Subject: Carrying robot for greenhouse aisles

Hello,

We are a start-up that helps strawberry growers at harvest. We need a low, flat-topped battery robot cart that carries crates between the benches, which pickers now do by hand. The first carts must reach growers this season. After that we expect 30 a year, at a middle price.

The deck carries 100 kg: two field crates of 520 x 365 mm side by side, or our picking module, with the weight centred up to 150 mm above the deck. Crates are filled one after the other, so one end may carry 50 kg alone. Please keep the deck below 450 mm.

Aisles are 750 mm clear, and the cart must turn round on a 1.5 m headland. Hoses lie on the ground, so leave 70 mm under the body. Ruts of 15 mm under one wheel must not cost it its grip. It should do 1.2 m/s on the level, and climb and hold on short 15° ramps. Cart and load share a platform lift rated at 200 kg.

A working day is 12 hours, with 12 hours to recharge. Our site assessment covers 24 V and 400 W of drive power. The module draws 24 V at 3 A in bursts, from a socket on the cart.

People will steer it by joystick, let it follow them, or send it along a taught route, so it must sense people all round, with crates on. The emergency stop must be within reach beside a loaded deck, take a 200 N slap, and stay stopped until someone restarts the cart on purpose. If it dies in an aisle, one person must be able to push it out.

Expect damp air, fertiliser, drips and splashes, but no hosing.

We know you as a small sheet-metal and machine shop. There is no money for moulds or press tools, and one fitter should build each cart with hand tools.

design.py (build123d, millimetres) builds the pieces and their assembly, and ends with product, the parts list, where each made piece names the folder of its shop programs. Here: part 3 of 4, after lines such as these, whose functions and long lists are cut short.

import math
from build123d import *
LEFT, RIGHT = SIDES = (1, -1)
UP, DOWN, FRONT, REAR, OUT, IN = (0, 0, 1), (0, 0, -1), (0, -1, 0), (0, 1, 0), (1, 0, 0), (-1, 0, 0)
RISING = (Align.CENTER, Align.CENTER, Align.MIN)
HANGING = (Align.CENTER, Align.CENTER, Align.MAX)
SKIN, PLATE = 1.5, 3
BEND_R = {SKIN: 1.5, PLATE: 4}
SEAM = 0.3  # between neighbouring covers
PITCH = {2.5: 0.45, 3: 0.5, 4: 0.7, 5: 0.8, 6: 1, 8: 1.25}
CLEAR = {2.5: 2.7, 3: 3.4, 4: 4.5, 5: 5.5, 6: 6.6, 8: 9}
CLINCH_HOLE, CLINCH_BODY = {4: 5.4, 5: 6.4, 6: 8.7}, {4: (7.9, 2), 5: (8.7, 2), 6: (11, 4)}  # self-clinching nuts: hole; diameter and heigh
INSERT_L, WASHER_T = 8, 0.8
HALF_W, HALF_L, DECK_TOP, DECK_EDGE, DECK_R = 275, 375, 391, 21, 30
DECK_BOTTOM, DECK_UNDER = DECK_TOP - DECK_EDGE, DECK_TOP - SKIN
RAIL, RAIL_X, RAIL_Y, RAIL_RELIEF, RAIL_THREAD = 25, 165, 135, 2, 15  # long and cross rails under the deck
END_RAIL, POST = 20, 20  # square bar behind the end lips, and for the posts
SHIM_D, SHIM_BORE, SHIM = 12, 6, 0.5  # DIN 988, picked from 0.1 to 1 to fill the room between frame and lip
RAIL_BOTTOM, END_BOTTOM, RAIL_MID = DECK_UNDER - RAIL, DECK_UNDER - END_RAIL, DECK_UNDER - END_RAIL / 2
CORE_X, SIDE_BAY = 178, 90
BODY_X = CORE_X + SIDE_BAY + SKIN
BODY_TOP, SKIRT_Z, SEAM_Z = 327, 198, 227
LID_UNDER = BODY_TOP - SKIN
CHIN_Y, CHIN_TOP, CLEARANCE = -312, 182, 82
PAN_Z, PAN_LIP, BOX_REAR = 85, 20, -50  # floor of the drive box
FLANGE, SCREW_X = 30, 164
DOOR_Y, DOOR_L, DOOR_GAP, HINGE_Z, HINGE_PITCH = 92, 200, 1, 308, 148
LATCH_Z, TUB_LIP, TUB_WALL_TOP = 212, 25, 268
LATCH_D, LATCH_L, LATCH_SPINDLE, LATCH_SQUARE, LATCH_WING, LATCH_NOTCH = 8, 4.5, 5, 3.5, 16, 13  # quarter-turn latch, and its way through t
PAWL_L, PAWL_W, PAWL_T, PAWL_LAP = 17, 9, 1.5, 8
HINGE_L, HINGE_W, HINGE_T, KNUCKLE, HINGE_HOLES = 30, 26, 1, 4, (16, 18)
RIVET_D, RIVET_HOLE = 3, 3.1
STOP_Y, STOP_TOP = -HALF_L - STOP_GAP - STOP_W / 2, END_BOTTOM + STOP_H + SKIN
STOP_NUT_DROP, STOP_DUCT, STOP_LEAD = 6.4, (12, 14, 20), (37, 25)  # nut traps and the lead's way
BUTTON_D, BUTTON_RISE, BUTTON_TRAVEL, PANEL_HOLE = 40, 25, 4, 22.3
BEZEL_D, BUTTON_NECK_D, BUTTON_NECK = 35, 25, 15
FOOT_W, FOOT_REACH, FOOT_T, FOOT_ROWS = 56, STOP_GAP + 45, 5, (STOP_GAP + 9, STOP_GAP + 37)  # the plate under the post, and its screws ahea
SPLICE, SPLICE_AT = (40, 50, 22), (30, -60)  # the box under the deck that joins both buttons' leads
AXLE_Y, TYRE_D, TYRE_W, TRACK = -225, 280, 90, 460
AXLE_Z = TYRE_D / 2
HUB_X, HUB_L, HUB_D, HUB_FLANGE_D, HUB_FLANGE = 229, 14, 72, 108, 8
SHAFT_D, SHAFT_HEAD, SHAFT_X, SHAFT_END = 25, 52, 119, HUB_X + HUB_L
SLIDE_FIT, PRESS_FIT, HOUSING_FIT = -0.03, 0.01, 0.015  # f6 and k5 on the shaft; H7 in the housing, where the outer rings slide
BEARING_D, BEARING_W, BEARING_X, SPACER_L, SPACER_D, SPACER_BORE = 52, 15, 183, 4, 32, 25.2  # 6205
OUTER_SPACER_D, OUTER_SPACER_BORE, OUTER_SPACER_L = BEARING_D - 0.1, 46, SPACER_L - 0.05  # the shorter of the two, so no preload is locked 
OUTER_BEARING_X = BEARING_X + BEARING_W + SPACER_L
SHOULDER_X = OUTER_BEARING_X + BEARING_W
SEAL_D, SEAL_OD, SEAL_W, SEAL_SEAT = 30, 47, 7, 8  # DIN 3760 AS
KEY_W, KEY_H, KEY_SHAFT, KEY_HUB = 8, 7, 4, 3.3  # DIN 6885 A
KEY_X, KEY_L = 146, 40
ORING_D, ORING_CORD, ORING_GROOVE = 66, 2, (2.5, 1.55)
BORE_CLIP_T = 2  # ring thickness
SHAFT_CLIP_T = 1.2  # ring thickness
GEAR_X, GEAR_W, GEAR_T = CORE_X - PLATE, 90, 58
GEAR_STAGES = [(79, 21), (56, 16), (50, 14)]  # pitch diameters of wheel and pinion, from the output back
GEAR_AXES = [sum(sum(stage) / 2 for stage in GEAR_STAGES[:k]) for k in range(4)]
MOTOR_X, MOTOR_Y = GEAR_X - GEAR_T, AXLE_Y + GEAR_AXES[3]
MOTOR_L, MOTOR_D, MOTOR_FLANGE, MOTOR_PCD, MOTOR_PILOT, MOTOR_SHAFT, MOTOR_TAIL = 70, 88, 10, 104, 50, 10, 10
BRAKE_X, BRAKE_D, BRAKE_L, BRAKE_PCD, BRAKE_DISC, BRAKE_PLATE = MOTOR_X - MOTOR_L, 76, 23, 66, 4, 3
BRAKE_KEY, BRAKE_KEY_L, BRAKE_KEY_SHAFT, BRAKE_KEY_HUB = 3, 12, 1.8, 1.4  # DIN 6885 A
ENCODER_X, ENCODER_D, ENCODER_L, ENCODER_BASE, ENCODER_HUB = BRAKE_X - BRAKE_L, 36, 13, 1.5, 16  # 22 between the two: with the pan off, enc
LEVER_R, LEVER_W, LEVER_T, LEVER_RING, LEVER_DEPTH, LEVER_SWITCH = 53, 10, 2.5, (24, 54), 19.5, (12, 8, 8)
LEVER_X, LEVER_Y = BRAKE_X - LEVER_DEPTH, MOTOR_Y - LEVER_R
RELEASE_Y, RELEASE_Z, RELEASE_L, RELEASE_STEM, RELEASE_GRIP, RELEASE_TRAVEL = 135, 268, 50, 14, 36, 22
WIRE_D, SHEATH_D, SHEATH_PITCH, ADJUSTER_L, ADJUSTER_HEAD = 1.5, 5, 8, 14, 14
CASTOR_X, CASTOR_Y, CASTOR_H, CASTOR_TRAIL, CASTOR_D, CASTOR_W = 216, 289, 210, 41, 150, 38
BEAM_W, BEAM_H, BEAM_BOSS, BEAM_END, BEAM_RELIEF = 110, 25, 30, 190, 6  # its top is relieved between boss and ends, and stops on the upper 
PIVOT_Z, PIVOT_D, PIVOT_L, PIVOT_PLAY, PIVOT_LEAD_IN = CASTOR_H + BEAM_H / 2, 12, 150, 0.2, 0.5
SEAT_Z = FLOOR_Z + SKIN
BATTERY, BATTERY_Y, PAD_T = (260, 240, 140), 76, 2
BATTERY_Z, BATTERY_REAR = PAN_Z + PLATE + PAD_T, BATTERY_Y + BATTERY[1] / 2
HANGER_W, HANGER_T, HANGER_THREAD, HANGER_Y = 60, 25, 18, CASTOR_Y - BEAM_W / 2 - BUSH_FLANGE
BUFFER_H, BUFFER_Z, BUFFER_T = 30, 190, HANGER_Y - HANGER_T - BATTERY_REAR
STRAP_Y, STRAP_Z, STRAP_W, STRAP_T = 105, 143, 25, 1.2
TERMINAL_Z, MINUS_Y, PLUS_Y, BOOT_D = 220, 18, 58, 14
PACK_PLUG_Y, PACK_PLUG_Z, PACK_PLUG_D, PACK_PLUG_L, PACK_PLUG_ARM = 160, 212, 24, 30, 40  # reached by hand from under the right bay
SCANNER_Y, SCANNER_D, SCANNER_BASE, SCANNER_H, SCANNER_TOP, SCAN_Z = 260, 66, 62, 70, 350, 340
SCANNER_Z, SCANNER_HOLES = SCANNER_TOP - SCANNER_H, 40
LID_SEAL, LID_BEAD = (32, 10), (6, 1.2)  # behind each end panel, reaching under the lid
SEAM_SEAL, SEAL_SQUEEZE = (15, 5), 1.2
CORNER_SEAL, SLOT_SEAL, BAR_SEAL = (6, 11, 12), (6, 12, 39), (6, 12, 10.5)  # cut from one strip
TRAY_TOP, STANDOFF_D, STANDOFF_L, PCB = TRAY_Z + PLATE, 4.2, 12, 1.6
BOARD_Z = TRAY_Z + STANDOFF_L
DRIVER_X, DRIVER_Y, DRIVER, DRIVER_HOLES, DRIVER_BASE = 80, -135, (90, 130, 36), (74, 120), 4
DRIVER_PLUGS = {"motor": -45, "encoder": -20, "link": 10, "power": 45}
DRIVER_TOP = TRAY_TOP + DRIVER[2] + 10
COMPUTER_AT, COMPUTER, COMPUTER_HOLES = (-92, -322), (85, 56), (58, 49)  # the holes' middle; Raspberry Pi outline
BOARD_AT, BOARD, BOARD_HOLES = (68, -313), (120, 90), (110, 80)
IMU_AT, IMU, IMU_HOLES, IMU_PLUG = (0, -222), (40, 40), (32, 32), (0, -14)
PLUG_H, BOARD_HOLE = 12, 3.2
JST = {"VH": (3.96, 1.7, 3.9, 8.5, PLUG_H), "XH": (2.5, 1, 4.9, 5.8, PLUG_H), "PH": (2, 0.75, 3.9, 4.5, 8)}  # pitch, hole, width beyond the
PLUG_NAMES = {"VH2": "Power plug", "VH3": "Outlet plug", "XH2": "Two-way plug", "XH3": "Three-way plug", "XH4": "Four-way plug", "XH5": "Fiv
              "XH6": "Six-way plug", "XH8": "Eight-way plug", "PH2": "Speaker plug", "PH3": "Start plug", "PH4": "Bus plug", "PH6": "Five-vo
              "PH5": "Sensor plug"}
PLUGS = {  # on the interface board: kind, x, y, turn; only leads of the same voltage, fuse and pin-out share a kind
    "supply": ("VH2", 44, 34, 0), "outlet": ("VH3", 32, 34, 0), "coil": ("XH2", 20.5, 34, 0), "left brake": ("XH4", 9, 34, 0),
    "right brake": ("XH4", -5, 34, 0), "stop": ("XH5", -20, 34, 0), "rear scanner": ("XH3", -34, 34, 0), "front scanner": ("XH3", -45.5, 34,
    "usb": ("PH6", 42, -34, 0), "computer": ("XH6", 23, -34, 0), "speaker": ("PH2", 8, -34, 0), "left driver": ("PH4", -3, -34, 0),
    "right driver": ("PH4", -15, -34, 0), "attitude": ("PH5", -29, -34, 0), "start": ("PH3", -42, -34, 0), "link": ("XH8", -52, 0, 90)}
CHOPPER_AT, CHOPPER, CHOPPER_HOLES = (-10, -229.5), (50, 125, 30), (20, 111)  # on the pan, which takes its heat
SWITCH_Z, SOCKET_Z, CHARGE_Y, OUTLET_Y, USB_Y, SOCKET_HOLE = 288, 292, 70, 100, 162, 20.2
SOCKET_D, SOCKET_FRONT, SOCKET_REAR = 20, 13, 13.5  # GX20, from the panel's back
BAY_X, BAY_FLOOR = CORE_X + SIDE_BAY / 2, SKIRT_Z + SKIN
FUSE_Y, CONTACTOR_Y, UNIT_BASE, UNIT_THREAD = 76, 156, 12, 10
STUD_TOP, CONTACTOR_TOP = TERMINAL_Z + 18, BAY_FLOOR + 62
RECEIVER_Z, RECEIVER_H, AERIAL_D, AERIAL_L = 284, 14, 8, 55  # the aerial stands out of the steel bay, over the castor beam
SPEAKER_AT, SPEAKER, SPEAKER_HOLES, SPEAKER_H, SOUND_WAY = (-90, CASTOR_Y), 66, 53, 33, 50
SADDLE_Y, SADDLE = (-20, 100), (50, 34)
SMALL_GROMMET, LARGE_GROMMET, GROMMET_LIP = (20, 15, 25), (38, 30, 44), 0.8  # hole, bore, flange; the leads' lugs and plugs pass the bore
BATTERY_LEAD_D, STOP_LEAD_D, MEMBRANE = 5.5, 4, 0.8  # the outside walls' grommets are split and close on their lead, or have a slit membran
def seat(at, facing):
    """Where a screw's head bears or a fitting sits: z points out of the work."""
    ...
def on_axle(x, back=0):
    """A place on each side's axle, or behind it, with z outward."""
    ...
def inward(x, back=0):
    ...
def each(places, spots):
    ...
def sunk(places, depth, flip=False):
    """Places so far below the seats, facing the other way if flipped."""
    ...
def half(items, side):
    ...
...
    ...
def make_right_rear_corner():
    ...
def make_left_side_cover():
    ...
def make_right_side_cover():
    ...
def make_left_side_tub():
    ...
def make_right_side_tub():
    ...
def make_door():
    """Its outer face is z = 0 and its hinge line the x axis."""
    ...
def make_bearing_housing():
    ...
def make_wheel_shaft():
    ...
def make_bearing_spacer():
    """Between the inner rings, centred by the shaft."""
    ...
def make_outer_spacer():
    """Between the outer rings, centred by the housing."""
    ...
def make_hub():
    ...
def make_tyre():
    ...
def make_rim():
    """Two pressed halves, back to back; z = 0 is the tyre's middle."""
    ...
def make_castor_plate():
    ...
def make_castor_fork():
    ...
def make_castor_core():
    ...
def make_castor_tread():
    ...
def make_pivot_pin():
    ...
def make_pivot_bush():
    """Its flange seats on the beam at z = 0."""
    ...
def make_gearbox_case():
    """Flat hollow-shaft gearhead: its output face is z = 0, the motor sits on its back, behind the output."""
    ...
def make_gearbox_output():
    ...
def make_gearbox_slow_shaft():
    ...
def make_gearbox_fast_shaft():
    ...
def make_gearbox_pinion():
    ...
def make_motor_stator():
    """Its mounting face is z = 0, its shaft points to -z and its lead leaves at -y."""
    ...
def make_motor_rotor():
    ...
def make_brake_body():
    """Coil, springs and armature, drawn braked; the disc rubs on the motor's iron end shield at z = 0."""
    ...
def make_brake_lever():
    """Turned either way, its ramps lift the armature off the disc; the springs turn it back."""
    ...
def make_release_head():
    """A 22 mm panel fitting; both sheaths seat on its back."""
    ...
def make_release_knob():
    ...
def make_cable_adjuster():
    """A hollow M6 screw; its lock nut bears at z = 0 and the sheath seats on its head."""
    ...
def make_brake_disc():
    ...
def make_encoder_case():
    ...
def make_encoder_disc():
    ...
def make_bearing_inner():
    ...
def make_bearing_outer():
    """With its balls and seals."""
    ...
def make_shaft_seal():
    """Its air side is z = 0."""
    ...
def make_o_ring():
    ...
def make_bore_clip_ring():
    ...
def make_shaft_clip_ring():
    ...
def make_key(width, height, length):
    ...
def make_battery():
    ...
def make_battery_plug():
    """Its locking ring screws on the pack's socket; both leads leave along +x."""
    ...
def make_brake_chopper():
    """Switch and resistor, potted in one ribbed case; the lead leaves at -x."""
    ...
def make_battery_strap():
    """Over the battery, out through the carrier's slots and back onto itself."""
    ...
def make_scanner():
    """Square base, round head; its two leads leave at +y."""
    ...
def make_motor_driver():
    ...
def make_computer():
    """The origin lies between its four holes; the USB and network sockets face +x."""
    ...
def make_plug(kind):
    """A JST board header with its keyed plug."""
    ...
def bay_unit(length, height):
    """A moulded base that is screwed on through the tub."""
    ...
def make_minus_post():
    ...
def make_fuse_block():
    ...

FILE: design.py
def make_contactor():
    with BuildPart() as contactor:
        rod(42, UNIT_BASE, 50)
        bay_unit(46, UNIT_BASE)
        with GridLocations(0, 20, 1, 2):
            Cylinder(6, 62, align=RISING)
        block((-15, 15), (-1, 1), (50, 64))  # barrier between the terminals
    return contactor.part


def make_receiver():
    with BuildPart() as receiver:
        bay_unit(60, RECEIVER_H)
        rod(AERIAL_D, -AERIAL_L, 0)
    return receiver.part


def make_speaker():
    """Faces down from z = 0."""
    with BuildPart() as speaker:
        with BuildSketch():
            RectangleRounded(SPEAKER, SPEAKER, 6)
            with GridLocations(SPEAKER_HOLES, SPEAKER_HOLES, 2, 2):
                Circle(CLEAR[4] / 2, mode=Mode.SUBTRACT)
        extrude(amount=2)
        turned([(0, 2), (31, 2), (18, 18), (22.5, 18), (22.5, SPEAKER_H), (0, SPEAKER_H)])
        turned([(0, 0), (29, 0), (9, 13), (0, 9)], mode=Mode.SUBTRACT)
    return speaker.part


def make_stop_body():
    bezel, neck = BEZEL_D / 2, BUTTON_NECK_D / 2
    with BuildPart() as body:
        turned([(0, -13), (11, -13), (11, 0), (bezel, 0), (bezel, 2), (neck, 3), (neck, BUTTON_NECK), (9.1, BUTTON_NECK), (9.1, 4), (0, 4)])
        block((-6, 6), (-6, 6), (-17, -13))  # spigot for the contact block
    return body.part


def make_stop_head():
    """Its skirt slides over the body's neck."""
    r, top, skirt, hem, stroke = BUTTON_D / 2, BUTTON_RISE, BUTTON_NECK_D / 2 + 0.2, BUTTON_NECK - 1.5, BUTTON_NECK + BUTTON_TRAVEL
    with BuildPart() as head:
        turned([(0, 4 + BUTTON_TRAVEL), (9, 4 + BUTTON_TRAVEL), (9, stroke), (skirt, stroke), (skirt, hem), (skirt + 1.3, hem), (skirt + 1.3, top - 6.5),
                (r, top - 5.5), (r, top - 2), (11, top), (10, top - 0.8), (0, top - 0.8)], [0, 0, 0, 0, 0, 0.5, 1, 1.5, 1.8])
    return head.part


def make_contact_block(blocks):
    """Clips on the end of a 22 mm switch body."""
    with BuildPart() as contacts:
        with BuildSketch(Plane.XY.offset(-13)):
            RectangleRounded(29.5, 29.5, 2)
        extrude(amount=-6)
        block((-6, 6), (-6, 6), (-17, -13), Mode.SUBTRACT)
        with Locations((0, 0, -19)), GridLocations(10, 0, blocks, 1):
            Box(9.7, 38, 28, align=HANGING)
    return contacts.part


def make_panel_nut(d, flats=26, h=4):
    with BuildPart() as nut:
        with BuildSketch():
            RegularPolygon(flats / 2, 6, major_radius=False)
            Circle(d / 2, mode=Mode.SUBTRACT)
        extrude(amount=-h)
    return nut.part


def make_key_body():
    with BuildPart() as body:
        turned([(0, -13), (11, -13), (11, 0), (15, 0), (15, 9), (9.55, 9), (9.55, -5), (0, -5)], [0, 0, 0, 0, 2])
        block((-6, 6), (-6, 6), (-17, -13))  # spigot for the contact block
    return body.part


def make_key_lock():
    with BuildPart() as lock:
        rod(19, -5, 10)
        prism("x", outline([(-4, 10), (4, 10), (4, 18), (11, 22), (11, 42), (-11, 42), (-11, 22), (-4, 18)], [0, 0, 0, 4, 8, 8, 4]), -1, 1)
    return lock.part


def make_round_socket():
    """Its flange lies behind the panel, at z = 0."""
    r = SOCKET_D / 2
    with BuildPart() as socket:
        turned([(0, -SOCKET_REAR), (6.5, -SOCKET_REAR), (6.5, -8.5), (r, -8.5), (r, -2.5), (r + 2, -2.5), (r + 2, 0), (r, 0), (r, SOCKET_FRONT),
                (r - 1.5, SOCKET_FRONT), (r - 1.5, 3), (0, 3)])
    return socket.part


def make_usb_socket():
    with BuildPart() as socket:
        turned([(0, -22), (8, -22), (8, -12), (11, -12), (11, 0), (13.5, 0), (13.5, 2), (11, 2), (11, 8), (0, 8)])
        with Locations((0, 0, 8)):
            Box(5.1, 12.5, 10, align=HANGING, mode=Mode.SUBTRACT)  # USB-A
    return socket.part


def make_grommet(hole, inside, outside, t, membrane=0):
    """The panel lies from z = 0 down to -t, between the flange and a tapered lip."""
    r, neck, flange = inside / 2, hole / 2, outside / 2
    with BuildPart() as grommet:
        turned([(r, 2), (flange, 2), (flange, 0), (neck, 0), (neck, -t), (neck + GROMMET_LIP, -t), (neck - 0.5, -t - 3), (r, -t - 3)], [0.4, 0.8])
        if membrane:
            rod(inside + 1, 1 - membrane, 1)
    return grommet.part

def make_lead_clip():
    """Stuck under the deck at z = 0."""
    with BuildPart() as clip:
        Box(16, 16, 1.5, align=HANGING)
        Box(8, 6, END_RAIL / 2 + 4, align=HANGING)
        bore([seat((0, -3, -END_RAIL / 2), FRONT)], STOP_LEAD_D + 0.4, 6)
    return clip.part


def make_splice_box():
    """Stuck under the deck at z = 0."""
    with BuildPart() as splice:
        Box(*SPLICE, align=HANGING)
    return splice.part


def make_saddle():
    w, h = SADDLE
    with BuildPart() as saddle:
        Box(w, 20, 2, align=RISING)
        with BuildSketch(Plane.XZ):
            with Locations((0, h / 2 + 1)):
                RectangleRounded(w, h, 4)
                RectangleRounded(w - 4, h - 4, 2, mode=Mode.SUBTRACT)
        extrude(amount=3, both=True)
    return saddle.part


# ---------------------------------------------------------------- bought: seals


def make_sponge(width, length, height):
    with BuildPart() as sponge:
        Box(width, length, height, align=RISING)
    return sponge.part


def make_lid_seal():
    """Stuck into the front panel's top corner, where it also plugs the side plates' corners; the lid presses on its bead."""
    (w, h), (bead, rise), wall = LID_SEAL, LID_BEAD, SKIN - HALF_L
    section = [(wall, LID_UNDER), (wall, LID_UNDER - h), (wall + w, LID_UNDER - h), (wall + w, LID_UNDER), (wall + w - bead / 2, LID_UNDER + rise), (wall + w - bead, LID_UNDER)]
    with BuildPart() as seal:
        prism("x", outline(section, [BEND_R[SKIN]]), -CORE_X, CORE_X)
    return seal.part


def make_chin_seal():
    """A square strip stuck along a side plate's front edge, where the chin panel presses it."""
    t, slope = CORNER_SEAL[0], (SKIRT_Z - CHIN_TOP) / (HALF_L + CHIN_Y)
    nose, wall, foot, sunk_by = SKIN - HALF_L, CHIN_Y + SKIN - SEAL_SQUEEZE, PAN_Z + PAN_LIP - 1, SKIN - SEAL_SQUEEZE
    under = lambda y, up=0: (y, CHIN_TOP + (CHIN_Y - y) * slope + (sunk_by + up) * math.hypot(1, slope))
    with BuildPart() as seal:
        prism("x", outline([under(wall), under(wall + t, t), under(nose, t), under(nose)]), -t / 2, t / 2)
        prism("x", outline([under(wall), (wall, foot), (wall + t, foot), under(wall + t, t)]), -t / 2, t / 2)
    return seal.part


# ---------------------------------------------------------------- bought: hardware


def make_latch_barrel():
    """Its flange bears on the door at z = 0."""
    with BuildPart() as barrel:
        turned([(LATCH_SPINDLE / 2 + 0.05, -LATCH_L), (LATCH_D / 2, -LATCH_L), (LATCH_D / 2, 0), (5.5, 0), (5.5, 1), (LATCH_SPINDLE / 2 + 0.05, 1)], [0, 0, 0, 0, 0.5])
    return barrel.part


def make_latch_knob():
    """A wing for finger and thumb, which stays inside the deck's width."""
    with BuildPart() as knob:
        rod(LATCH_SPINDLE, -LATCH_L - 0.1, 1.1)
        Box(LATCH_SQUARE, LATCH_SQUARE, LATCH_L + 0.1 + PAWL_T, align=HANGING)
        with BuildSketch(Plane.XY.offset(1.1)):
            SlotOverall(LATCH_WING, 2.5)
            Circle(3.5)
        extrude(amount=HALF_W - BODY_X - 1.1)
    return knob.part


def make_latch_pawl():
    """Drawn shut, along +x; its pad has a ramp on each edge and bears on the back of the tub's lip."""
    back, lip, edge = -LATCH_L - 0.1, -2 * SKIN, PAWL_W / 2
    with BuildPart() as pawl:
        with BuildSketch(Plane.XY.offset(back)):
            Circle(edge)
            Rectangle(PAWL_L, PAWL_W, align=(Align.MIN, Align.CENTER))
            Rectangle(LATCH_SQUARE, LATCH_SQUARE, mode=Mode.SUBTRACT)
        extrude(amount=-PAWL_T)
        prism("x", outline([(-edge, back), (edge, back), (1, lip), (-1, lip)]), PAWL_L - PAWL_LAP, PAWL_L)
    return pawl.part


def hinge_leaf(way):
    """The fixed leaf (way 1) carries the pin and the outer knuckles; the pin runs along x."""
    third, pin = HINGE_L / 6, Location((0, 0, KNUCKLE / 2), (0, 90, 0))
    with BuildPart() as leaf:
        block((-HINGE_L / 2, HINGE_L / 2), (way * (KNUCKLE / 2 + SEAM), way * HINGE_W / 2), (0, HINGE_T))
        for low, high in [(-HINGE_L / 2, -third - 0.1), (third + 0.1, HINGE_L / 2)] if way > 0 else [(-third, third)]:
            block((low, high), (0, way * KNUCKLE), (0, HINGE_T))
            with Locations(pin):
                rod(KNUCKLE, low, high)
        with Locations(pin):
            rod(2 if way > 0 else 2.1, -HINGE_L / 2, HINGE_L / 2, Mode.ADD if way > 0 else Mode.SUBTRACT)
        bore([Pos(end * HINGE_HOLES[1] / 2, way * HINGE_HOLES[0] / 2, HINGE_T) for end in (-1, 1)], RIVET_HOLE, HINGE_T)
    return leaf.part


HEADS = {  # diameter (across flats on a hexagon bolt), height, key
    "ISO7380": {4: (7.6, 2.2, 2.5), 5: (9.5, 2.75, 3), 8: (14, 4.4, 5)},
    "ISO4762": {2.5: (4.5, 2.5, 2), 3: (5.5, 3, 2.5), 4: (7, 4, 3), 5: (8.5, 5, 4), 6: (10, 6, 5), 8: (13, 8, 6)},
    "ISO10642": {4: (8.96, 2.48, 2.5)},
    "ISO4017": {8: (13, 5.3, 0)}}
NUTS = {3: (5.5, 2.4), 4: (7, 3.2), 8: (13, 6.8)}


def make_screw(standard, d, length):
    head, h, key = HEADS[standard][d]
    r, top = d / 2, 0 if standard == "ISO10642" else h
    shank = [(0, -length), (0.8 * r, -length), (r, 0.2 * r - length)]
    with BuildPart() as screw:
        if standard == "ISO7380":
            turned([*shank, (r, 0), (head / 2, 0), (head / 2, 0.35 * h), (0.27 * head, h), (0, h)], [0, 0, 0, 0, 0, 0.3 * h, 0.6 * h])
        elif standard == "ISO4762":
            turned([*shank, (r, 0), (head / 2, 0), (head / 2, 0.9 * h), (head / 2 - 0.1 * h, h), (0, h)])
        elif standard == "ISO10642":
            turned([*shank, (r, -h), (head / 2, 0), (0, 0)])
        else:
            turned([*shank, (r, 0), (0, 0)])
        with BuildSketch(Plane.XY.offset(top)):
            RegularPolygon((key or head) / 2, 6, major_radius=False)
        extrude(amount=-0.6 * h if key else -h, mode=Mode.SUBTRACT if key else Mode.ADD)
    return screw.part


def make_set_screw(d, length):
    with BuildPart() as screw:
        turned([(0, -length), (0.38 * d, -length), (d / 2, 0.12 * d - length), (d / 2, 0), (0, 0)])
        with BuildSketch():
            RegularPolygon(d / 4, 6, major_radius=False)
        extrude(amount=-0.4 * d, mode=Mode.SUBTRACT)
    return screw.part


def make_nut(d, collar=0):
    flats, h = NUTS[d]
    with BuildPart() as nut:
        with BuildSketch():
            RegularPolygon(flats / 2, 6, major_radius=False, rotation=90)
        extrude(amount=h)
        rod(flats - 1, 0, h + collar)
        rod(d, 0, h + collar, Mode.SUBTRACT)
    return nut.part


def make_sleeve(outer, thread, low, high):
    """A heat-set insert, a self-clinching standoff or a washer."""
    with BuildPart() as sleeve:
        rod(outer, low, high)
        rod(thread, low, high, Mode.SUBTRACT)
    return sleeve.part


def make_clinch_nut(d):
    shank, (body, h) = CLINCH_HOLE[d] / 2, CLINCH_BODY[d]
    with BuildPart() as nut:
        turned([(d / 2, -0.9), (shank, -0.9), (shank, 0), (body / 2, 0), (body / 2, h), (d / 2, h)])
    return nut.part


def make_hexagon_standoff():
    with BuildPart() as standoff:
        with BuildSketch():
            RegularPolygon(4, 6, major_radius=False)
        extrude(amount=SIDE_BAY)
        rod(5, -8, 0)
        rod(5, SIDE_BAY - 12, SIDE_BAY, Mode.SUBTRACT)
    return standoff.part


def make_rivet():
    grip, r = HINGE_T + SKIN, RIVET_D / 2
    with BuildPart() as rivet:
        turned([(0, 1.8), (2.6, 1.8), (2.6, 0), (r, 0), (r, -grip), (2.6, -grip), (2.6, -grip - 1.8), (0, -grip - 1.8)], [0, 1.7, 0, 0, 0, 0, 1.7])
    return rivet.part


# ---------------------------------------------------------------- harness

PLUG_TOP = BOARD_Z + PCB + PLUG_H
PLUG_AT = {name: Location((BOARD_AT[0] + x, BOARD_AT[1] + y, BOARD_Z + PCB), (0, 0, turn)) for name, (_, x, y, turn) in PLUGS.items()}
IMU_PLUG_AT = Pos(IMU_AT[0] + IMU_PLUG[0], IMU_AT[1] + IMU_PLUG[1], BOARD_Z + PCB)
PLUG_PLACES = {kind: [PLUG_AT[name] for name in PLUGS if PLUGS[name][0] == kind] + [IMU_PLUG_AT] * (kind == PLUGS["attitude"][0]) for kind in PLUG_NAMES}
LOW, HIGH, TRUNK_FRONT = 256, 264, -185  # the trunk's two layers, and where it fans out
PORT_X, HEADER_Y = COMPUTER_AT[0] + COMPUTER[0] - COMPUTER_HOLES[0] / 2 - 1.5, COMPUTER_AT[1] + 24.5
LEAD_Y, LEAD_Z = SCANNER_Y - SCANNER_BASE / 2 - 6, SCANNER_Z + 8
KEY_BACK, USB_BACK, SOCKET_BACK = CORE_X - 47, CORE_X - 22, GEAR_X - SOCKET_REAR
PACK_LEAD_X, PACK_LEAD_Y = 9 - BATTERY[0] / 2 - PACK_PLUG_L, PACK_PLUG_Y - PACK_PLUG_ARM
ADJUSTER_Z, SHEATH_Z = TRAY_TOP + CLINCH_BODY[6][1], 279
RED, BLACK, GREY = "red plastic", "black plastic", "grey plastic"


def cable(d, finish, *corners, radius=None):
    """Straight runs between the corners, with bends of a little over three diameters' radius unless one is given."""
    points = [Vector(corner) for corner in corners]
    ways = [(b - a).normalized() for a, b in zip(points, points[1:])]
    through = [(points[0], ways[0])]
    for corner, before, after in zip(points[1:], ways, ways[1:]):
        cut = (radius or 3.3 * d) * math.tan(math.radians(before.get_angle(after)) / 2)
        through += [(corner - before * cut, before), (corner + after * cut, after)]
    through.append((points[-1], ways[-1]))
    return {"d": d, "finish": finish, "through": [["chassis", [round(v, 2) for v in at], [round(v, 3) for v in way]] for at, way in through]}


def plug_top(name):
    return BOARD_Z + PCB + JST[PLUGS[name][0][:2]][-1]


def onto(name, z, shift=0):
    """Down onto a plug of the interface board from the height z."""
    x, y, _ = PLUG_AT[name].position
    return (x + shift, y, z), (x + shift, y, plug_top(name))


def onto_driver(side, name, z, shift=0):
    x, y = side * (DRIVER_X + shift), DRIVER_Y + DRIVER_PLUGS[name]
    return (x, y, z), (x, y, DRIVER_TOP)


def onto_port(y, z, x, top):
    """Down beside the computer and into one of its sockets."""
    y += COMPUTER_AT[1]
    return (x, y, top), (x, y, BOARD_Z + z), (PORT_X, y, BOARD_Z + z)


def trunk(x, z, start):
    return (x, start, z), (x, TRUNK_FRONT, z)


def from_bay(at, y, z):
    """Up from a terminal in the right bay, and along it to a grommet's place."""
    return at, (*at[:2], z), (at[0], y, z)


def drive_cables(side):
    name, gap = "left" if side == LEFT else "right", 2.6 * side
    x, y = side * (DRIVE_WAY[0] - 9), DRIVE_WAY[1]
    encoder, brake, motor = side * (ENCODER_X - 5.5), side * (LEVER_X + 6), side * DRIVER_X
    return [
        cable(4.5, RED, *from_bay((gap - BAY_X, CONTACTOR_Y + 10, CONTACTOR_TOP), PLUS_WAY + gap, SWITCH_Z - 2.5),
              (side * (DRIVER_X + 6), PLUS_WAY + gap, SWITCH_Z - 2.5), *onto_driver(side, "power", SWITCH_Z - 2.5, 6)),
        cable(4.5, BLACK, *from_bay((-gap - BAY_X, MINUS_Y - 2, STUD_TOP), MINUS_WAY + gap, SWITCH_Z + 2.5),
              (side * (DRIVER_X - 6), MINUS_WAY + gap, SWITCH_Z + 2.5), *onto_driver(side, "power", SWITCH_Z + 2.5, -6)),
        cable(7, BLACK, (motor, MOTOR_Y - MOTOR_D / 2 - 7, AXLE_Z), (motor, y, AXLE_Z), (motor, y, 280), *onto_driver(side, "motor", 280)),
        cable(4.5, GREY, (encoder, MOTOR_Y - BRAKE_D / 2 + 4, AXLE_Z), (encoder, -190, AXLE_Z), (x - 3 * side, y, AXLE_Z), (x - 3 * side, y, 274),
              *onto_driver(side, "encoder", 274)),
        cable(4, RED, (brake, MOTOR_Y - BRAKE_D / 2 - LEVER_SWITCH[1], AXLE_Z), (brake, -180, AXLE_Z), (x + 3 * side, y, AXLE_Z), (x + 3 * side, y, 244),
              *onto(name + " brake", 244)),
        cable(3.5, GREY, *onto(name + " driver", 271)[::-1], (side * 104, -300, 271), (side * 104, -160, 271), *onto_driver(side, "link", 271))]


def release_cables(side):
    """The sheath from the head to an adjuster over the brake, and the wire in it from the knob to the lever."""
    x, y, back = side * LEVER_X, RELEASE_Y - side * SHEATH_PITCH / 2, CORE_X - RELEASE_L
    run = (CORE_X - 80, y, RELEASE_Z), (x + side * 4, y, SHEATH_Z), (x + side * 4, 0, SHEATH_Z), (x, LEVER_Y, SHEATH_Z)
    sheath = cable(SHEATH_D, BLACK, (back, y, RELEASE_Z), *run, (x, LEVER_Y, ADJUSTER_Z + ADJUSTER_HEAD), radius=45)
    wire = [["release", [back + 6, y, RELEASE_Z], IN], *sheath["through"], ["chassis", [x, LEVER_Y, ADJUSTER_Z - ADJUSTER_L], DOWN],
            [NAME[side] + " lever", [x, LEVER_Y, AXLE_Z + LEVER_W / 2], DOWN]]
    return [sheath, {"d": WIRE_D, "finish": "stainless steel", "through": wire}]


def stop_lead(way, *end):
    """From the front button (way 1) or the rear one (way -1), down its post and under the deck to the splice box."""
    x, y = way * STOP_LEAD[0], way * (STOP_Y + STOP_LEAD[1])
    return cable(STOP_LEAD_D, BLACK, (4 * way, way * (STOP_Y + 14), STOP_TOP - 47), (4 * way, y, DECK_BOTTOM + 18), (x, y, DECK_BOTTOM + 18),
                 (x, y, DECK_BOTTOM - 9), (x, -345 * way, DECK_BOTTOM - 9), (x, -305 * way, RAIL_MID), *end)


def named(piece, items, side=None):
    """The names of a piece's copies, or of those on one side."""
    names = [f"{piece}-{k + 1}" for k in range(items if isinstance(items, int) else len(items))]
    return half(names, side) if side else names


def put(names, way=None, travel=30, side=LEFT):
    step = {"put": [names] if isinstance(names, str) else names}
    return step | ({"from": [side * way[0], *way[1:]], "travel": travel} if way else {})


def clinched(piece, places, side=None):
    """Presses the nuts in, each from the face that it sits on."""
    ways = {}
    for name, place in zip(named(piece, places, side), half(places, side) if side else places):
        ways.setdefault(tuple(round(v) for v in Plane(place).z_dir), []).append(name)
    return [put(names, way, 5) for way, names in ways.items()]


def of(side, *pieces):
    return [f"{piece}-{1 if side == LEFT else 2}" for piece in pieces]


def group(name, *steps):
    return {"group": name, "steps": list(steps)}


def threads(places, d, depth, start=0, male=False, pitch=None):
    return [{"male": male, "d": d, "pitch": pitch or PITCH[d], "from": list((place * Pos(0, 0, -start)).position), "to": list((place * Pos(0, 0, -depth)).position)}
            for place in places]


def bought(name, finish, grams, material="mild steel S235", **more):
    return {"bought": name, "finish": finish, "grams": grams, "material": material, **more}


def standard(size, name):
    if name in HIGH_TENSILE:
        return {"bought": size + " class 10.9 with locking patch", "finish": "zinc steel"}
    if name in HARDENED:
        return {"bought": size, "finish": "stainless steel", "material": "hardened stainless steel A286"}
    locked = size.startswith(("ISO4", "ISO7380", "ISO10642")) and "nut" not in name
    return {"bought": size + " with locking patch" * locked, "finish": "stainless steel"}


GEARBOX = ("Gearbox case", "Gearbox output", "Gearbox slow shaft", "Gearbox fast shaft", "Gearbox pinion")
CASTOR = ("Castor plate", "Castor fork", "Castor core", "Castor tread")
NAME = {LEFT: "left", RIGHT: "right"}
HIGH_TENSILE = ("Hub screw", "Wheel bolt", "Housing bolt", "Gearbox screw", "Motor screw", "Brake screw", "Inner castor bolt", "Outer castor bolt", "Block screw",
                "Hanger screw", "Bar screw")
# A clinch nut is harder than its sheet: those in stainless steel are precipitation-hardened
HARDENED = ("Plate nut", "Frame nut", "Sill nut", "Bracket nut", "Collar nut")
BRACKETS = named("Angle bracket", BRACKET_NUTS)
*BOARD_PLUGS, SENSOR_PLUG = (copy for kind, name in PLUG_NAMES.items() for copy in named(name, PLUG_PLACES[kind]))


def side_steps(side):
    """A side plate with its gearmotor and bearing unit, built on the bench."""
    name = NAME[side]
    step = lambda names, way, travel=30: put(names, way, travel, side)
    mine = lambda piece, items: named(piece, items, side)
    outer, inner = ([f"Bearing {part}-{k + 2 * (side == RIGHT)}" for part in ("outer ring", "inner ring")] for k in (2, 1))
    return [
        # The bearings are pressed on by their inner rings, against the shaft's shoulder and the inner spacer; the outer rings slide
        group(name + " bearing unit", put(of(side, "Bearing housing")), step(of(side, "Shaft seal"), IN, 60), step(of(side, "Wheel shaft"), OUT, 120),
              step(outer, IN, 110), step(of(side, "Bearing spacer", "Outer spacer"), IN, 90), step(inner, IN, 90), step(of(side, "Shaft circlip"), IN, 70),
              step(of(side, "Bore circlip"), IN, 70), step(of(side, "Gearbox key"), REAR, 10), step(of(side, "O-ring"), IN, 70)),
        group(name + " gearmotor", put(of(side, *GEARBOX)), step(of(side, "Motor stator", "Motor rotor"), IN), step(mine("Motor screw", MOTOR_SCREWS), IN),
              step(of(side, "Brake key"), REAR, 10), step(of(side, "Brake body", "Brake disc", "Brake lever"), IN, 45), step(of(side, "Encoder case", "Encoder disc"), IN),
              step(mine("Brake screw", BRAKE_SCREWS), IN, 40), step(of(side, "Encoder set screw"), (0, 0, side))),
        group(name + " side", put(f"{name.title()} side plate-1"), *clinched("Plate nut", PLATE_NUTS, side), *clinched("Frame nut", FRAME_NUTS, side),
              step(mine("Corner seal", CORNER_SEALS) + of(side, "Slot seal", "Chin seal"), IN), step(f"@{name} gearmotor", IN, 40),
              step(f"@{name} bearing unit", OUT, 70), step(mine("Housing bolt", HOUSING_BOLTS), OUT), step(mine("Gearbox screw", TAIL_BOLTS), OUT),
              step("@" + of(side, "Angle bracket")[0], OUT), *[step("@" + bracket, IN) for bracket in half(BRACKETS[2:], side)],
              step(mine("Fender bracket screw", 4), OUT), step(mine("Plate bracket screw", 8), IN))]


def cover_steps(side):
    """A side bay's tub, cover and door, the fender, the rear corner and the wheel."""
    name, title = NAME[side], NAME[side].title()
    step = lambda names, way, travel=30: put(names, way, travel, side)
    mine = lambda piece, items: named(piece, items, side)
    units = [put("Receiver-1", FRONT, 70), put(named("Unit screw", 2), REAR), put("Outlet grommet-1", FRONT, 10)] if side == LEFT else [
        put(["Minus post-1", "Fuse block-1", "Contactor-1"], UP), put(named("Unit screw", 8)[2:], DOWN), put(named("Sheet grommet", 2), IN, 10)]
    return [
        group(name + " tub", put(f"{title} side tub-1"), *units),
        step(f"@{name} tub", OUT, 110), step(mine("Tub screw", TUB_SCREWS), OUT), step(mine("Cover standoff", COVER_STANDOFFS), OUT),
        group(name + " cover", put(f"{title} side cover-1"), step(mine("Hinge leaf", HINGES) + mine("Hinge flap", HINGES), OUT),
              step(mine("Cover rivet", COVER_RIVETS), OUT), step(of(side, "Door"), DOWN), step(mine("Door rivet", DOOR_RIVETS), OUT),
              step(of(side, "Latch barrel", "Latch knob"), OUT), step(of(side, "Latch nut"), IN), step(of(side, "Latch pawl"), IN)),
        step(f"@{name} cover", UP, 140), step(mine("Cover screw", COVER_SCREWS), OUT),
        step(f"{title} fender-1", OUT, 100), step(mine("Fender bolt", FENDER_BOLTS), OUT, 100), step(of(side, "Fender screw"), UP),
        group(name + " corner", put(f"{title} rear corner-1"), step(of(side, "Corner insert"), IN)),
        step(f"@{name} corner", OUT, 100), step(of(side, "Corner bolt"), OUT, 100), {"put": of(side, "Corner screw"), "path": [[-side * 45, 0, 0], [0, 0, 80]]},
        step(of(side, "Hub"), OUT, 40), step(mine("Hub screw", HUB_SCREWS), OUT),
        put(of(side, "Rim", "Tyre"), OUT, 100, side), step(mine("Wheel bolt", WHEEL_BOLTS), OUT)]


def stop_steps(k, out, back):
    """The front (k = 1) or rear stop post with its button, built on the bench."""
    mine = lambda piece: named(piece, 8)[4 * k - 4 : 4 * k]
    nuts = mine("Stop cap nut")
    return [
        group(f"button {k}", put(f"Stop cap-{k}"), put([f"Stop button body-{k}", f"Stop button head-{k}"], UP), put(f"Stop button nut-{k}", DOWN),
              put(f"Stop button contacts-{k}", DOWN)),
        group(f"stop post {k}", put(f"Stop housing-{k}"), put(mine("Stop insert"), DOWN), put(nuts[::2], out), put(nuts[1::2], back),
              put(f"@button {k}", UP, 60), put(mine("Stop cap screw"), UP), put(f"Stop foot-{k}", DOWN), put(mine("Stop foot screw"), DOWN))]


def side_bodies(side):
    name, mine = NAME[side], lambda piece, items: named(piece, items, side)
    return {
        name + " wheel": of(side, "Tyre", "Rim", "Hub", "Wheel shaft", "Gearbox key", "Gearbox output", "Bearing spacer", "Shaft circlip")
        + mine("Wheel bolt", WHEEL_BOLTS) + mine("Hub screw", HUB_SCREWS) + mine("Bearing inner ring", 4),
        name + " slow shaft": of(side, "Gearbox slow shaft"), name + " fast shaft": of(side, "Gearbox fast shaft"),
        name + " rotor": of(side, "Motor rotor", "Gearbox pinion", "Brake key", "Brake disc", "Encoder disc", "Encoder set screw"),
        name + " fork": of(side, "Castor fork"), name + " castor wheel": of(side, "Castor core", "Castor tread"),
        name + " door": of(side, "Door") + mine("Hinge flap", HINGES) + mine("Door rivet", DOOR_RIVETS) + of(side, "Latch barrel", "Latch nut"),
        name + " latch": of(side, "Latch knob", "Latch pawl"), name + " lever": of(side, "Brake lever")}


def side_joints(side):
    name = NAME[side]
    hinge = lambda joint, at, axis, on="chassis", **more: {"name": f"{name} {joint}", "type": "hinge", "on": on, "moves": f"{name} {joint}", "at": at, "axis": axis, **more}
    return [
        hinge("wheel", [side * TRACK / 2, AXLE_Y, AXLE_Z], OUT),
        *[hinge(shaft, [side * (GEAR_X - GEAR_T / 2), AXLE_Y + back, AXLE_Z], OUT) for shaft, back in zip(("slow shaft", "fast shaft", "rotor"), GEAR_AXES[1:])],
        hinge("lever", [side * LEVER_X, MOTOR_Y, AXLE_Z], IN, range=[0, math.degrees(RELEASE_TRAVEL / LEVER_R)]),
        hinge("fork", [side * CASTOR_X, CASTOR_Y, CASTOR_H], UP, "beam"),
        hinge("castor wheel", [side * CASTOR_X, CASTOR_Y + CASTOR_TRAIL, CASTOR_D / 2], OUT, name + " fork"),
        # The door's weight asks 0.15 N m of its two hinges, which hold 0.2
        hinge("door", [side * (BODY_X + KNUCKLE / 2), DOOR_Y, HINGE_Z], [0, -side, 0], range=[0, 160], after={name + " latch": 90},
              holds_by=[named(leaf, HINGES, side)[0] for leaf in ("Hinge flap", "Hinge leaf")]),
        hinge("latch", [side * BODY_X, DOOR_Y, LATCH_Z], [side, 0, 0], name + " door", range=[0, 90], holds_by=of(side, "Latch knob", "Latch barrel"))]


def side_couples(side):
    shafts = [f"{NAME[side]} {shaft}" for shaft in ("wheel", "slow shaft", "fast shaft", "rotor")]
    gears = of(side, *GEARBOX[1:])
    return [{"follows": shafts[k + 1], "drive": shafts[k], "ratio": -wheel / pinion, "between": [gears[k + 1], gears[k]], "unit": True}
            for k, (wheel, pinion) in enumerate(GEAR_STAGES)] + [
        {"follows": NAME[side] + " lever", "drive": "release", "ratio": math.degrees(1 / LEVER_R), "cable": True}]


def joined(how, first, second):
    """Joins between copies, pair by pair, or of each of the first with one second copy."""
    return [[a, b, how] for a, b in zip(first, [second] * len(first) if isinstance(second, str) else second)]


def copies(piece, places):
    return [place * piece for place in places]


def screws(standard, d, length, places):
    return copies(make_screw(standard, d, length), places)


if __name__ == "__main__":
    BUTTON, CAP, SUNK, HEXAGON = "ISO7380", "ISO4762", "ISO10642", "ISO4017"
    BEARINGS = [place for side in SIDES for x in (BEARING_X, OUTER_BEARING_X) for place in half(on_axle(x), side)]
    assembly = Compound(children=[
        Location() * make_left_side_plate(),  # Left side plate-1
        Location() * make_right_side_plate(),  # Right side plate-1
        *copies(make_clinch_nut(5), PLATE_NUTS),  # Plate nut
        *copies(make_clinch_nut(6), FRAME_NUTS),  # Frame nut
        *copies(make_cross_bar(), CROSS_BARS),  # Cross bar
        *screws(CAP, 5, 16, BAR_SCREWS),  # Bar screw
        Location() * make_floor_pan(),  # Floor pan-1
        *screws(BUTTON, 5, 8, PAN_SCREWS + FLOOR_SCREWS),  # Floor screw
        *copies(make_clinch_nut(5), SILL_NUTS),  # Sill nut
        Location() * make_upper_floor(),  # Upper floor-1
        Location() * make_lid(),  # Lid-1
        *screws(BUTTON, 5, 8, LID_SCREWS),  # Lid screw
        Location() * make_front_panel(),  # Front panel-1
        Location() * make_chin_panel(),  # Chin panel-1
        Location() * make_rear_panel(),  # Rear panel-1
        *screws(BUTTON, 5, 8, FRONT_SCREWS + CHIN_SCREWS + SILL_SCREWS),  # Front screw
        *screws(BUTTON, 5, 8, REAR_SCREWS),  # Rear screw
        *copies(make_lid_seal(), ENDS),  # Lid seal
        *copies(make_sponge(2 * (CORE_X - FLANGE), *SEAM_SEAL), SEAM_SEALS),  # Seam seal
        *copies(make_sponge(*CORNER_SEAL), CORNER_SEALS),  # Corner seal
        *copies(make_sponge(*SLOT_SEAL), SLOT_SEALS),  # Slot seal
        *copies(make_sponge(*BAR_SEAL), BAR_SEALS),  # Bar seal
        *copies(make_chin_seal(), [Pos(side * SEAL_X, 0, 0) for side in SIDES]),  # Chin seal
        *copies(make_angle_bracket(), FENDER_BRACKETS + TRAY_HANGERS),  # Angle bracket
        *copies(make_clinch_nut(5), BRACKET_NUTS),  # Bracket nut
        *screws(BUTTON, 5, 10, each(FENDER_BRACKETS, BRACKET_SEATS)),  # Fender bracket screw
        *screws(BUTTON, 5, 10, each(TRAY_HANGERS, BRACKET_SEATS)),  # Plate bracket screw
        Rot(0, 0, -90) * make_left_fender(),  # Left fender-1
        Rot(0, 0, -90) * make_right_fender(),  # Right fender-1
        *screws(BUTTON, 5, 10, FENDER_SCREWS),  # Fender screw
        *screws(CAP, 5, 80, FENDER_BOLTS),  # Fender bolt
        Location() * make_left_rear_corner(),  # Left rear corner-1
        Location() * make_right_rear_corner(),  # Right rear corner-1
        *screws(CAP, 5, 80, CORNER_BOLTS),  # Corner bolt
        *screws(BUTTON, 5, 10, CORNER_SCREWS),  # Corner screw
        *copies(make_sleeve(6, 5, -INSERT_L, 0), sunk(CORNER_SCREWS, PLATE)),  # Corner insert
        Location() * make_left_side_tub(),  # Left side tub-1
        Location() * make_right_side_tub(),  # Right side tub-1
        *screws(BUTTON, 5, 8, TUB_SCREWS),  # Tub screw
        Location() * make_left_side_cover(),  # Left side cover-1
        Location() * make_right_side_cover(),  # Right side cover-1
        *copies(make_hexagon_standoff(), COVER_STANDOFFS),  # Cover standoff
        *screws(BUTTON, 5, 8, COVER_SCREWS),  # Cover screw
        *copies(make_door(), DOORS),  # Door
        *copies(hinge_leaf(1), HINGES),  # Hinge leaf
        *copies(hinge_leaf(-1), HINGES),  # Hinge flap
        *copies(make_rivet(), COVER_RIVETS),  # Cover rivet
        *copies(make_rivet(), DOOR_RIVETS),  # Door rivet
        *copies(make_latch_barrel(), LATCHES),  # Latch barrel
        *copies(make_panel_nut(LATCH_D, 10, 2.5), sunk(LATCHES, SKIN)),  # Latch nut
        *copies(make_latch_knob(), LATCHES),  # Latch knob
        *copies(make_latch_pawl(), LATCHES),  # Latch pawl
        Location() * make_deck(),  # Deck-1
        *copies(make_long_rail(), [Location((side * RAIL_X, 0, DECK_UNDER), (0, 0, 90)) for side in SIDES]),  # Long rail
        *copies(make_cross_rail(), [Pos(0, y, DECK_UNDER) for y in (-RAIL_Y, RAIL_Y)]),  # Cross rail
        *copies(make_end_rail(), END_RAILS),  # End rail
        *copies(make_sleeve(SHIM_D, SHIM_BORE, -SHIM, 0), sunk(LIP_SCREWS + FLUSH_SCREWS, SKIN)),  # Rail shim
        *screws(BUTTON, 5, 35, LIP_SCREWS),  # Lip screw
        *screws(SUNK, 4, 12, FLUSH_SCREWS),  # Flush screw
        *copies(make_corner_cap_a(), CAPS[LEFT]),  # Corner cap A
        *copies(make_corner_cap_b(), CAPS[RIGHT]),  # Corner cap B
        *copies(make_grip(), GRIPS),  # Grip
        *screws(SUNK, 4, 25, LAP_SCREWS),  # Lap screw
        *screws(SUNK, 4, 20, CAP_SCREWS + GRIP_SCREWS),  # Deck screw

        *copies(make_sleeve(5, 4, -INSERT_L, 0), sunk(CAP_SCREWS + GRIP_SCREWS, DECK_EDGE, True)),  # Deck insert
        *copies(make_post(), POSTS),  # Post
        *copies(make_shroud(), ENDS),  # Shroud
        *screws(BUTTON, 4, 8, each(ENDS, SHROUD_HOLES)),  # Shroud screw
        *screws(CAP, 6, 70, DECK_BOLTS),  # Deck bolt
        *copies(make_stop_housing(), STOP_POSTS),  # Stop housing
        *copies(make_stop_cap(), STOP_BUTTONS),  # Stop cap
        *screws(CAP, 3, 10, each(ENDS, STOP_SCREWS)),  # Stop cap screw
        *copies(make_nut(3), sunk(each(ENDS, STOP_SCREWS), SKIN + STOP_NUT_DROP)),  # Stop cap nut
        *copies(make_stop_foot(), ENDS),  # Stop foot
        *screws(BUTTON, 5, 12, each(ENDS, STOP_FEET)),  # Stop foot screw
        *copies(make_sleeve(6, 5, -INSERT_L, 0), sunk(each(ENDS, STOP_FEET), FOOT_T)),  # Stop insert
        *screws(BUTTON, 5, 16, each(ENDS, STATION_SCREWS)),  # Station screw
        *copies(make_stop_body(), STOP_BUTTONS),  # Stop button body
        *copies(make_stop_head(), STOP_BUTTONS),  # Stop button head
        *copies(make_panel_nut(22), sunk(STOP_BUTTONS, SKIN)),  # Stop button nut
        *copies(make_contact_block(2), STOP_BUTTONS),  # Stop button contacts
        *copies(make_end_stop(), END_STOPS),  # End stop
        *screws(BUTTON, 5, 12, each(END_STOPS, END_STOP_SEATS)),  # End stop screw
        *copies(make_bearing_housing(), on_axle(CORE_X)),  # Bearing housing
        *screws(CAP, 8, 25, HOUSING_BOLTS),  # Housing bolt
        *copies(make_o_ring(), on_axle(CORE_X + ORING_GROOVE[1] / 2)),  # O-ring
        *copies(make_shaft_seal(), inward(SHOULDER_X + SEAL_SEAT)),  # Shaft seal
        *copies(make_bearing_outer(), BEARINGS),  # Bearing outer ring
        *copies(make_bearing_inner(), BEARINGS),  # Bearing inner ring
        *copies(make_bearing_spacer(), on_axle(BEARING_X + BEARING_W)),  # Bearing spacer
        *copies(make_outer_spacer(), on_axle(OUTER_BEARING_X - OUTER_SPACER_L)),  # Outer spacer
        *copies(make_bore_clip_ring(), on_axle(BEARING_X - BORE_CLIP_T)),  # Bore circlip
        *copies(make_shaft_clip_ring(), on_axle(BEARING_X - SHAFT_CLIP_T)),  # Shaft circlip
        *copies(make_wheel_shaft(), on_axle(SHAFT_X)),  # Wheel shaft
        *copies(make_key(KEY_W, KEY_H, KEY_L), GEAR_KEYS),  # Gearbox key
        *copies(make_hub(), on_axle(HUB_X)),  # Hub
        *screws(CAP, 5, 12, HUB_SCREWS),  # Hub screw
        *copies(make_rim(), on_axle(TRACK / 2)),  # Rim
        *copies(make_tyre(), on_axle(TRACK / 2)),  # Tyre
        *screws(CAP, 8, 14, WHEEL_BOLTS),  # Wheel bolt
        *copies(make_gearbox_case(), on_axle(GEAR_X)),  # Gearbox case
        *copies(make_gearbox_output(), on_axle(GEAR_X)),  # Gearbox output
        *copies(make_gearbox_slow_shaft(), on_axle(GEAR_X, GEAR_AXES[1])),  # Gearbox slow shaft
        *copies(make_gearbox_fast_shaft(), on_axle(GEAR_X, GEAR_AXES[2])),  # Gearbox fast shaft
        *copies(make_gearbox_pinion(), on_axle(GEAR_X, GEAR_AXES[3])),  # Gearbox pinion
        *screws(BUTTON, 8, 16, TAIL_BOLTS),  # Gearbox screw
        *copies(make_motor_stator(), inward(MOTOR_X, GEAR_AXES[3])),  # Motor stator
        *copies(make_motor_rotor(), inward(MOTOR_X, GEAR_AXES[3])),  # Motor rotor
        *screws(CAP, 6, 20, MOTOR_SCREWS),  # Motor screw
        *copies(make_key(BRAKE_KEY, BRAKE_KEY, BRAKE_KEY_L), BRAKE_KEYS),  # Brake key
        *copies(make_brake_body(), inward(BRAKE_X, GEAR_AXES[3])),  # Brake body
        *copies(make_brake_disc(), inward(BRAKE_X, GEAR_AXES[3])),  # Brake disc
        *copies(make_brake_lever(), inward(BRAKE_X, GEAR_AXES[3])),  # Brake lever
        *copies(make_encoder_case(), inward(ENCODER_X, GEAR_AXES[3])),  # Encoder case
        *copies(make_encoder_disc(), inward(ENCODER_X, GEAR_AXES[3])),  # Encoder disc
        *copies(make_set_screw(3, 3), each(inward(ENCODER_X, GEAR_AXES[3]), [ENCODER_SEAT])),  # Encoder set screw
        *screws(CAP, 4, 35, BRAKE_SCREWS),  # Brake screw
        RELEASE_AT * make_release_head(),  # Release head-1
        RELEASE_AT * make_release_knob(),  # Release knob-1
        RELEASE_AT * Pos(0, 0, -PLATE) * make_panel_nut(22),  # Release nut-1
        *copies(make_cable_adjuster(), sunk(ADJUSTER_NUTS, TRAY_TOP - ADJUSTER_Z)),  # Cable adjuster
        *copies(make_clinch_nut(6), ADJUSTER_NUTS),  # Adjuster nut
        Location() * make_castor_beam(),  # Castor beam-1
        *copies(make_pivot_bush(), BUSHES),  # Pivot bush
        seat((0, CASTOR_Y, PIVOT_Z), REAR) * make_pivot_pin(),  # Pivot pin-1
        PIVOT_SCREW * Pos(0, 0, 6 - (BEAM_H - PIVOT_D - SLIDE_FIT) / 2) * make_set_screw(5, 6),  # Pivot set screw-1
        Location() * make_beam_block(),  # Beam block-1
        *screws(CAP, 6, 50, BLOCK_SCREWS),  # Block screw
        *copies(make_castor_plate(), CASTORS),  # Castor plate
        *copies(make_castor_fork(), CASTORS),  # Castor fork
        *copies(make_castor_core(), CASTOR_WHEELS),  # Castor core
        *copies(make_castor_tread(), CASTOR_WHEELS),  # Castor tread
        *screws(HEXAGON, 8, 20, INNER_CASTOR_BOLTS),  # Inner castor bolt
        *screws(HEXAGON, 8, 25, OUTER_CASTOR_BOLTS),  # Outer castor bolt
        Location() * make_battery_carrier(),  # Battery carrier-1
        *screws(BUTTON, 5, 12, CARRIER_SCREWS),  # Carrier screw
        *screws(BUTTON, 5, 12, TONGUE_SCREWS),  # Tongue screw
        Location() * make_battery_hanger(),  # Battery hanger-1
        *screws(CAP, 6, 50, HANGER_SCREWS),  # Hanger screw
        Location((0, HANGER_Y - HANGER_T, BUFFER_Z), (90, 0, 0)) * make_battery_buffer(),  # Battery buffer-1
        *copies(make_sleeve(9, 4.3, 0, WASHER_T), BUFFER_SCREWS),  # Buffer washer
        *screws(BUTTON, 4, 35, sunk(BUFFER_SCREWS, -WASHER_T)),  # Buffer screw
        Pos(0, BATTERY_Y, PAN_Z + PLATE) * make_battery_pad(),  # Battery pad-1
        Pos(0, BATTERY_Y, BATTERY_Z) * make_battery(),  # Battery-1
        PACK_PLUG_AT * make_battery_plug(),  # Battery plug-1
        Pos(0, STRAP_Y, 0) * make_battery_strap(),  # Battery strap-1
        *copies(make_scanner(), SCANNERS),  # Scanner
        *copies(make_scanner_bracket(), SCANNERS),  # Scanner bracket
        *screws(CAP, 3, 10, each(SCANNERS, SCANNER_SEATS)),  # Scanner screw
        *copies(make_scanner_collar(), SCANNERS),  # Scanner collar
        *copies(make_scanner_gasket(), sunk(SCANNERS, SCANNER_Z - BODY_TOP)),  # Scanner gasket
        *screws(BUTTON, 4, 12, each(SCANNERS, COLLAR_SEATS)),  # Collar screw
        *copies(make_clinch_nut(4), each(SCANNERS, COLLAR_NUTS)),  # Collar nut
        Location() * make_electronics_plate(),  # Electronics plate-1
        *screws(CAP, 5, 10, TRAY_SCREWS),  # Plate screw
        *copies(make_motor_driver(), DRIVERS),  # Motor driver
        *screws(CAP, 4, 10, DRIVER_SCREWS),  # Driver screw
        *copies(make_clinch_nut(4), DRIVER_NUTS),  # Driver nut
        Pos(*CHOPPER_AT, PAN_Z + SKIN) * make_brake_chopper(),  # Brake chopper-1
        *screws(BUTTON, 4, 10, CHOPPER_SCREWS),  # Chopper screw
        Pos(*COMPUTER_AT, BOARD_Z) * make_computer(),  # Computer-1
        *copies(make_sleeve(STANDOFF_D, 2.5, 0, STANDOFF_L), sunk(COMPUTER_SCREWS, PCB + STANDOFF_L)),  # Computer standoff
        *screws(CAP, 2.5, 6, COMPUTER_SCREWS),  # Computer screw
        Pos(*BOARD_AT, BOARD_Z) * make_interface_board(),  # Interface board-1
        Pos(*IMU_AT, BOARD_Z) * make_attitude_board(),  # Attitude board-1
        *copies(make_sleeve(STANDOFF_D, 3, 0, STANDOFF_L), sunk(BOARD_SCREWS, PCB + STANDOFF_L)),  # Board standoff
        *screws(CAP, 3, 6, BOARD_SCREWS),  # Board screw
        *copies(make_plug("VH2"), PLUG_PLACES["VH2"]),  # Power plug
        *copies(make_plug("VH3"), PLUG_PLACES["VH3"]),  # Outlet plug
        *copies(make_plug("XH2"), PLUG_PLACES["XH2"]),  # Two-way plug
        *copies(make_plug("XH3"), PLUG_PLACES["XH3"]),  # Three-way plug
        *copies(make_plug("XH4"), PLUG_PLACES["XH4"]),  # Four-way plug
        *copies(make_plug("XH5"), PLUG_PLACES["XH5"]),  # Five-way plug
        *copies(make_plug("XH6"), PLUG_PLACES["XH6"]),  # Six-way plug
        *copies(make_plug("XH8"), PLUG_PLACES["XH8"]),  # Eight-way plug
        *copies(make_plug("PH2"), PLUG_PLACES["PH2"]),  # Speaker plug
        *copies(make_plug("PH3"), PLUG_PLACES["PH3"]),  # Start plug
        *copies(make_plug("PH4"), PLUG_PLACES["PH4"]),  # Bus plug
        *copies(make_plug("PH5"), PLUG_PLACES["PH5"]),  # Sensor plug
        *copies(make_plug("PH6"), PLUG_PLACES["PH6"]),  # Five-volt plug
        MINUS_AT * make_minus_post(),  # Minus post-1
        FUSE_AT * make_fuse_block(),  # Fuse block-1
        CONTACTOR_AT * make_contactor(),  # Contactor-1
        RECEIVER_AT * make_receiver(),  # Receiver-1
        *screws(BUTTON, 4, 10, each([RECEIVER_AT, MINUS_AT, FUSE_AT, CONTACTOR_AT], UNIT_SEATS)),  # Unit screw
        KEY_AT * make_key_body(),  # Key switch body-1
        KEY_AT * make_key_lock(),  # Key switch lock-1
        KEY_AT * Pos(0, 0, -PLATE) * make_panel_nut(22),  # Key switch nut-1
        KEY_AT * make_contact_block(2),  # Key switch contacts-1
        CHARGE_AT * Pos(0, 0, -PLATE) * make_round_socket(),  # Charging socket-1
        OUTLET_AT * Pos(0, 0, -PLATE) * make_round_socket(),  # Outlet socket-1
        *copies(make_panel_nut(SOCKET_D, 23, 2), sunk([CHARGE_AT, OUTLET_AT], 0, True)),  # Socket nut
        USB_AT * make_usb_socket(),  # USB socket-1
        USB_AT * Pos(0, 0, -PLATE) * make_panel_nut(22),  # USB socket nut-1
        Pos(*SPEAKER_AT, SEAT_Z) * make_speaker(),  # Speaker-1
        *screws(BUTTON, 4, 10, SPEAKER_SCREWS),  # Speaker screw
        *copies(make_nut(4, 1.8), sunk(SPEAKER_SCREWS, SKIN + 2, True)),  # Speaker nut
        *copies(make_grommet(*SMALL_GROMMET, PLATE), SIDE_GROMMETS),  # Side grommet
        *copies(make_grommet(*LARGE_GROMMET, PLATE), DRIVE_GROMMETS),  # Drive grommet
        OUTLET_GROMMET * make_grommet(*LARGE_GROMMET, SKIN, MEMBRANE),  # Outlet grommet-1
        *copies(make_grommet(SMALL_GROMMET[0], BATTERY_LEAD_D, SMALL_GROMMET[2], SKIN), BATTERY_GROMMETS),  # Sheet grommet
        LID_GROMMET * make_grommet(SMALL_GROMMET[0], STOP_LEAD_D, SMALL_GROMMET[2], SKIN),  # Lid grommet-1
        *copies(make_saddle(), [Pos(0, y, SEAT_Z) for y in SADDLE_Y]),  # Cable saddle
        *copies(make_lead_clip(), each(ENDS, [Pos(STOP_LEAD[0], y, DECK_UNDER) for y in (-285, -210)])),  # Lead clip
        Pos(*SPLICE_AT, DECK_UNDER) * make_splice_box(),  # Splice box-1
    ])

    SATIN, BRIGHT, PRINTED = ("stainless steel 304", "brushed stainless steel"), ("stainless steel 304", "polished stainless steel"), ("ASA", "black plastic")
    PAINTED = ("steel DC01", "black paint")
    BAR, SHEET_ALUMINIUM, ZINC = ("aluminium 6061-T6", "aluminium"), ("aluminium 5052-H32", "aluminium"), ("steel C45", "zinc steel")
    MADE = {
        "Left side plate": SATIN, "Right side plate": SATIN, "Cross bar": BAR, "Floor pan": SATIN, "Upper floor": SATIN, "Lid": PAINTED,
        "Front panel": SATIN, "Chin panel": SATIN, "Rear panel": SATIN, "Angle bracket": SATIN, "Left fender": PRINTED, "Right fender": PRINTED,
        "Left rear corner": PRINTED, "Right rear corner": PRINTED, "Left side tub": SATIN, "Right side tub": SATIN, "Left side cover": SATIN,
        "Right side cover": SATIN, "Door": SATIN, "Deck": BRIGHT, "Long rail": BAR, "Cross rail": BAR, "End rail": BAR,
        "Corner cap A": PRINTED, "Corner cap B": PRINTED,
        "Grip": PRINTED, "Post": BAR, "Shroud": SATIN, "Stop housing": PRINTED, "Stop cap": SATIN, "Stop foot": ("mild steel S235", "black paint"), "End stop": SATIN, "Bearing housing": BAR,
        "Bearing spacer": ("steel C45", "bright steel"), "Outer spacer": ("steel C45", "bright steel"), "Wheel shaft": ("stainless steel 420", "stainless steel"),
        "Hub": ZINC, "Castor beam": BAR, "Scanner gasket": ("rubber EPDM", "black rubber"),
        "Beam block": BAR, "Battery carrier": SHEET_ALUMINIUM, "Battery hanger": BAR, "Battery buffer": ("acetal (POM)", "black plastic"),
        "Battery pad": ("rubber EPDM", "black rubber"), "Scanner bracket": SATIN, "Scanner collar": PRINTED, "Electronics plate": SHEET_ALUMINIUM,
        "Interface board": ("FR4", "green"), "Attitude board": ("FR4", "green")}
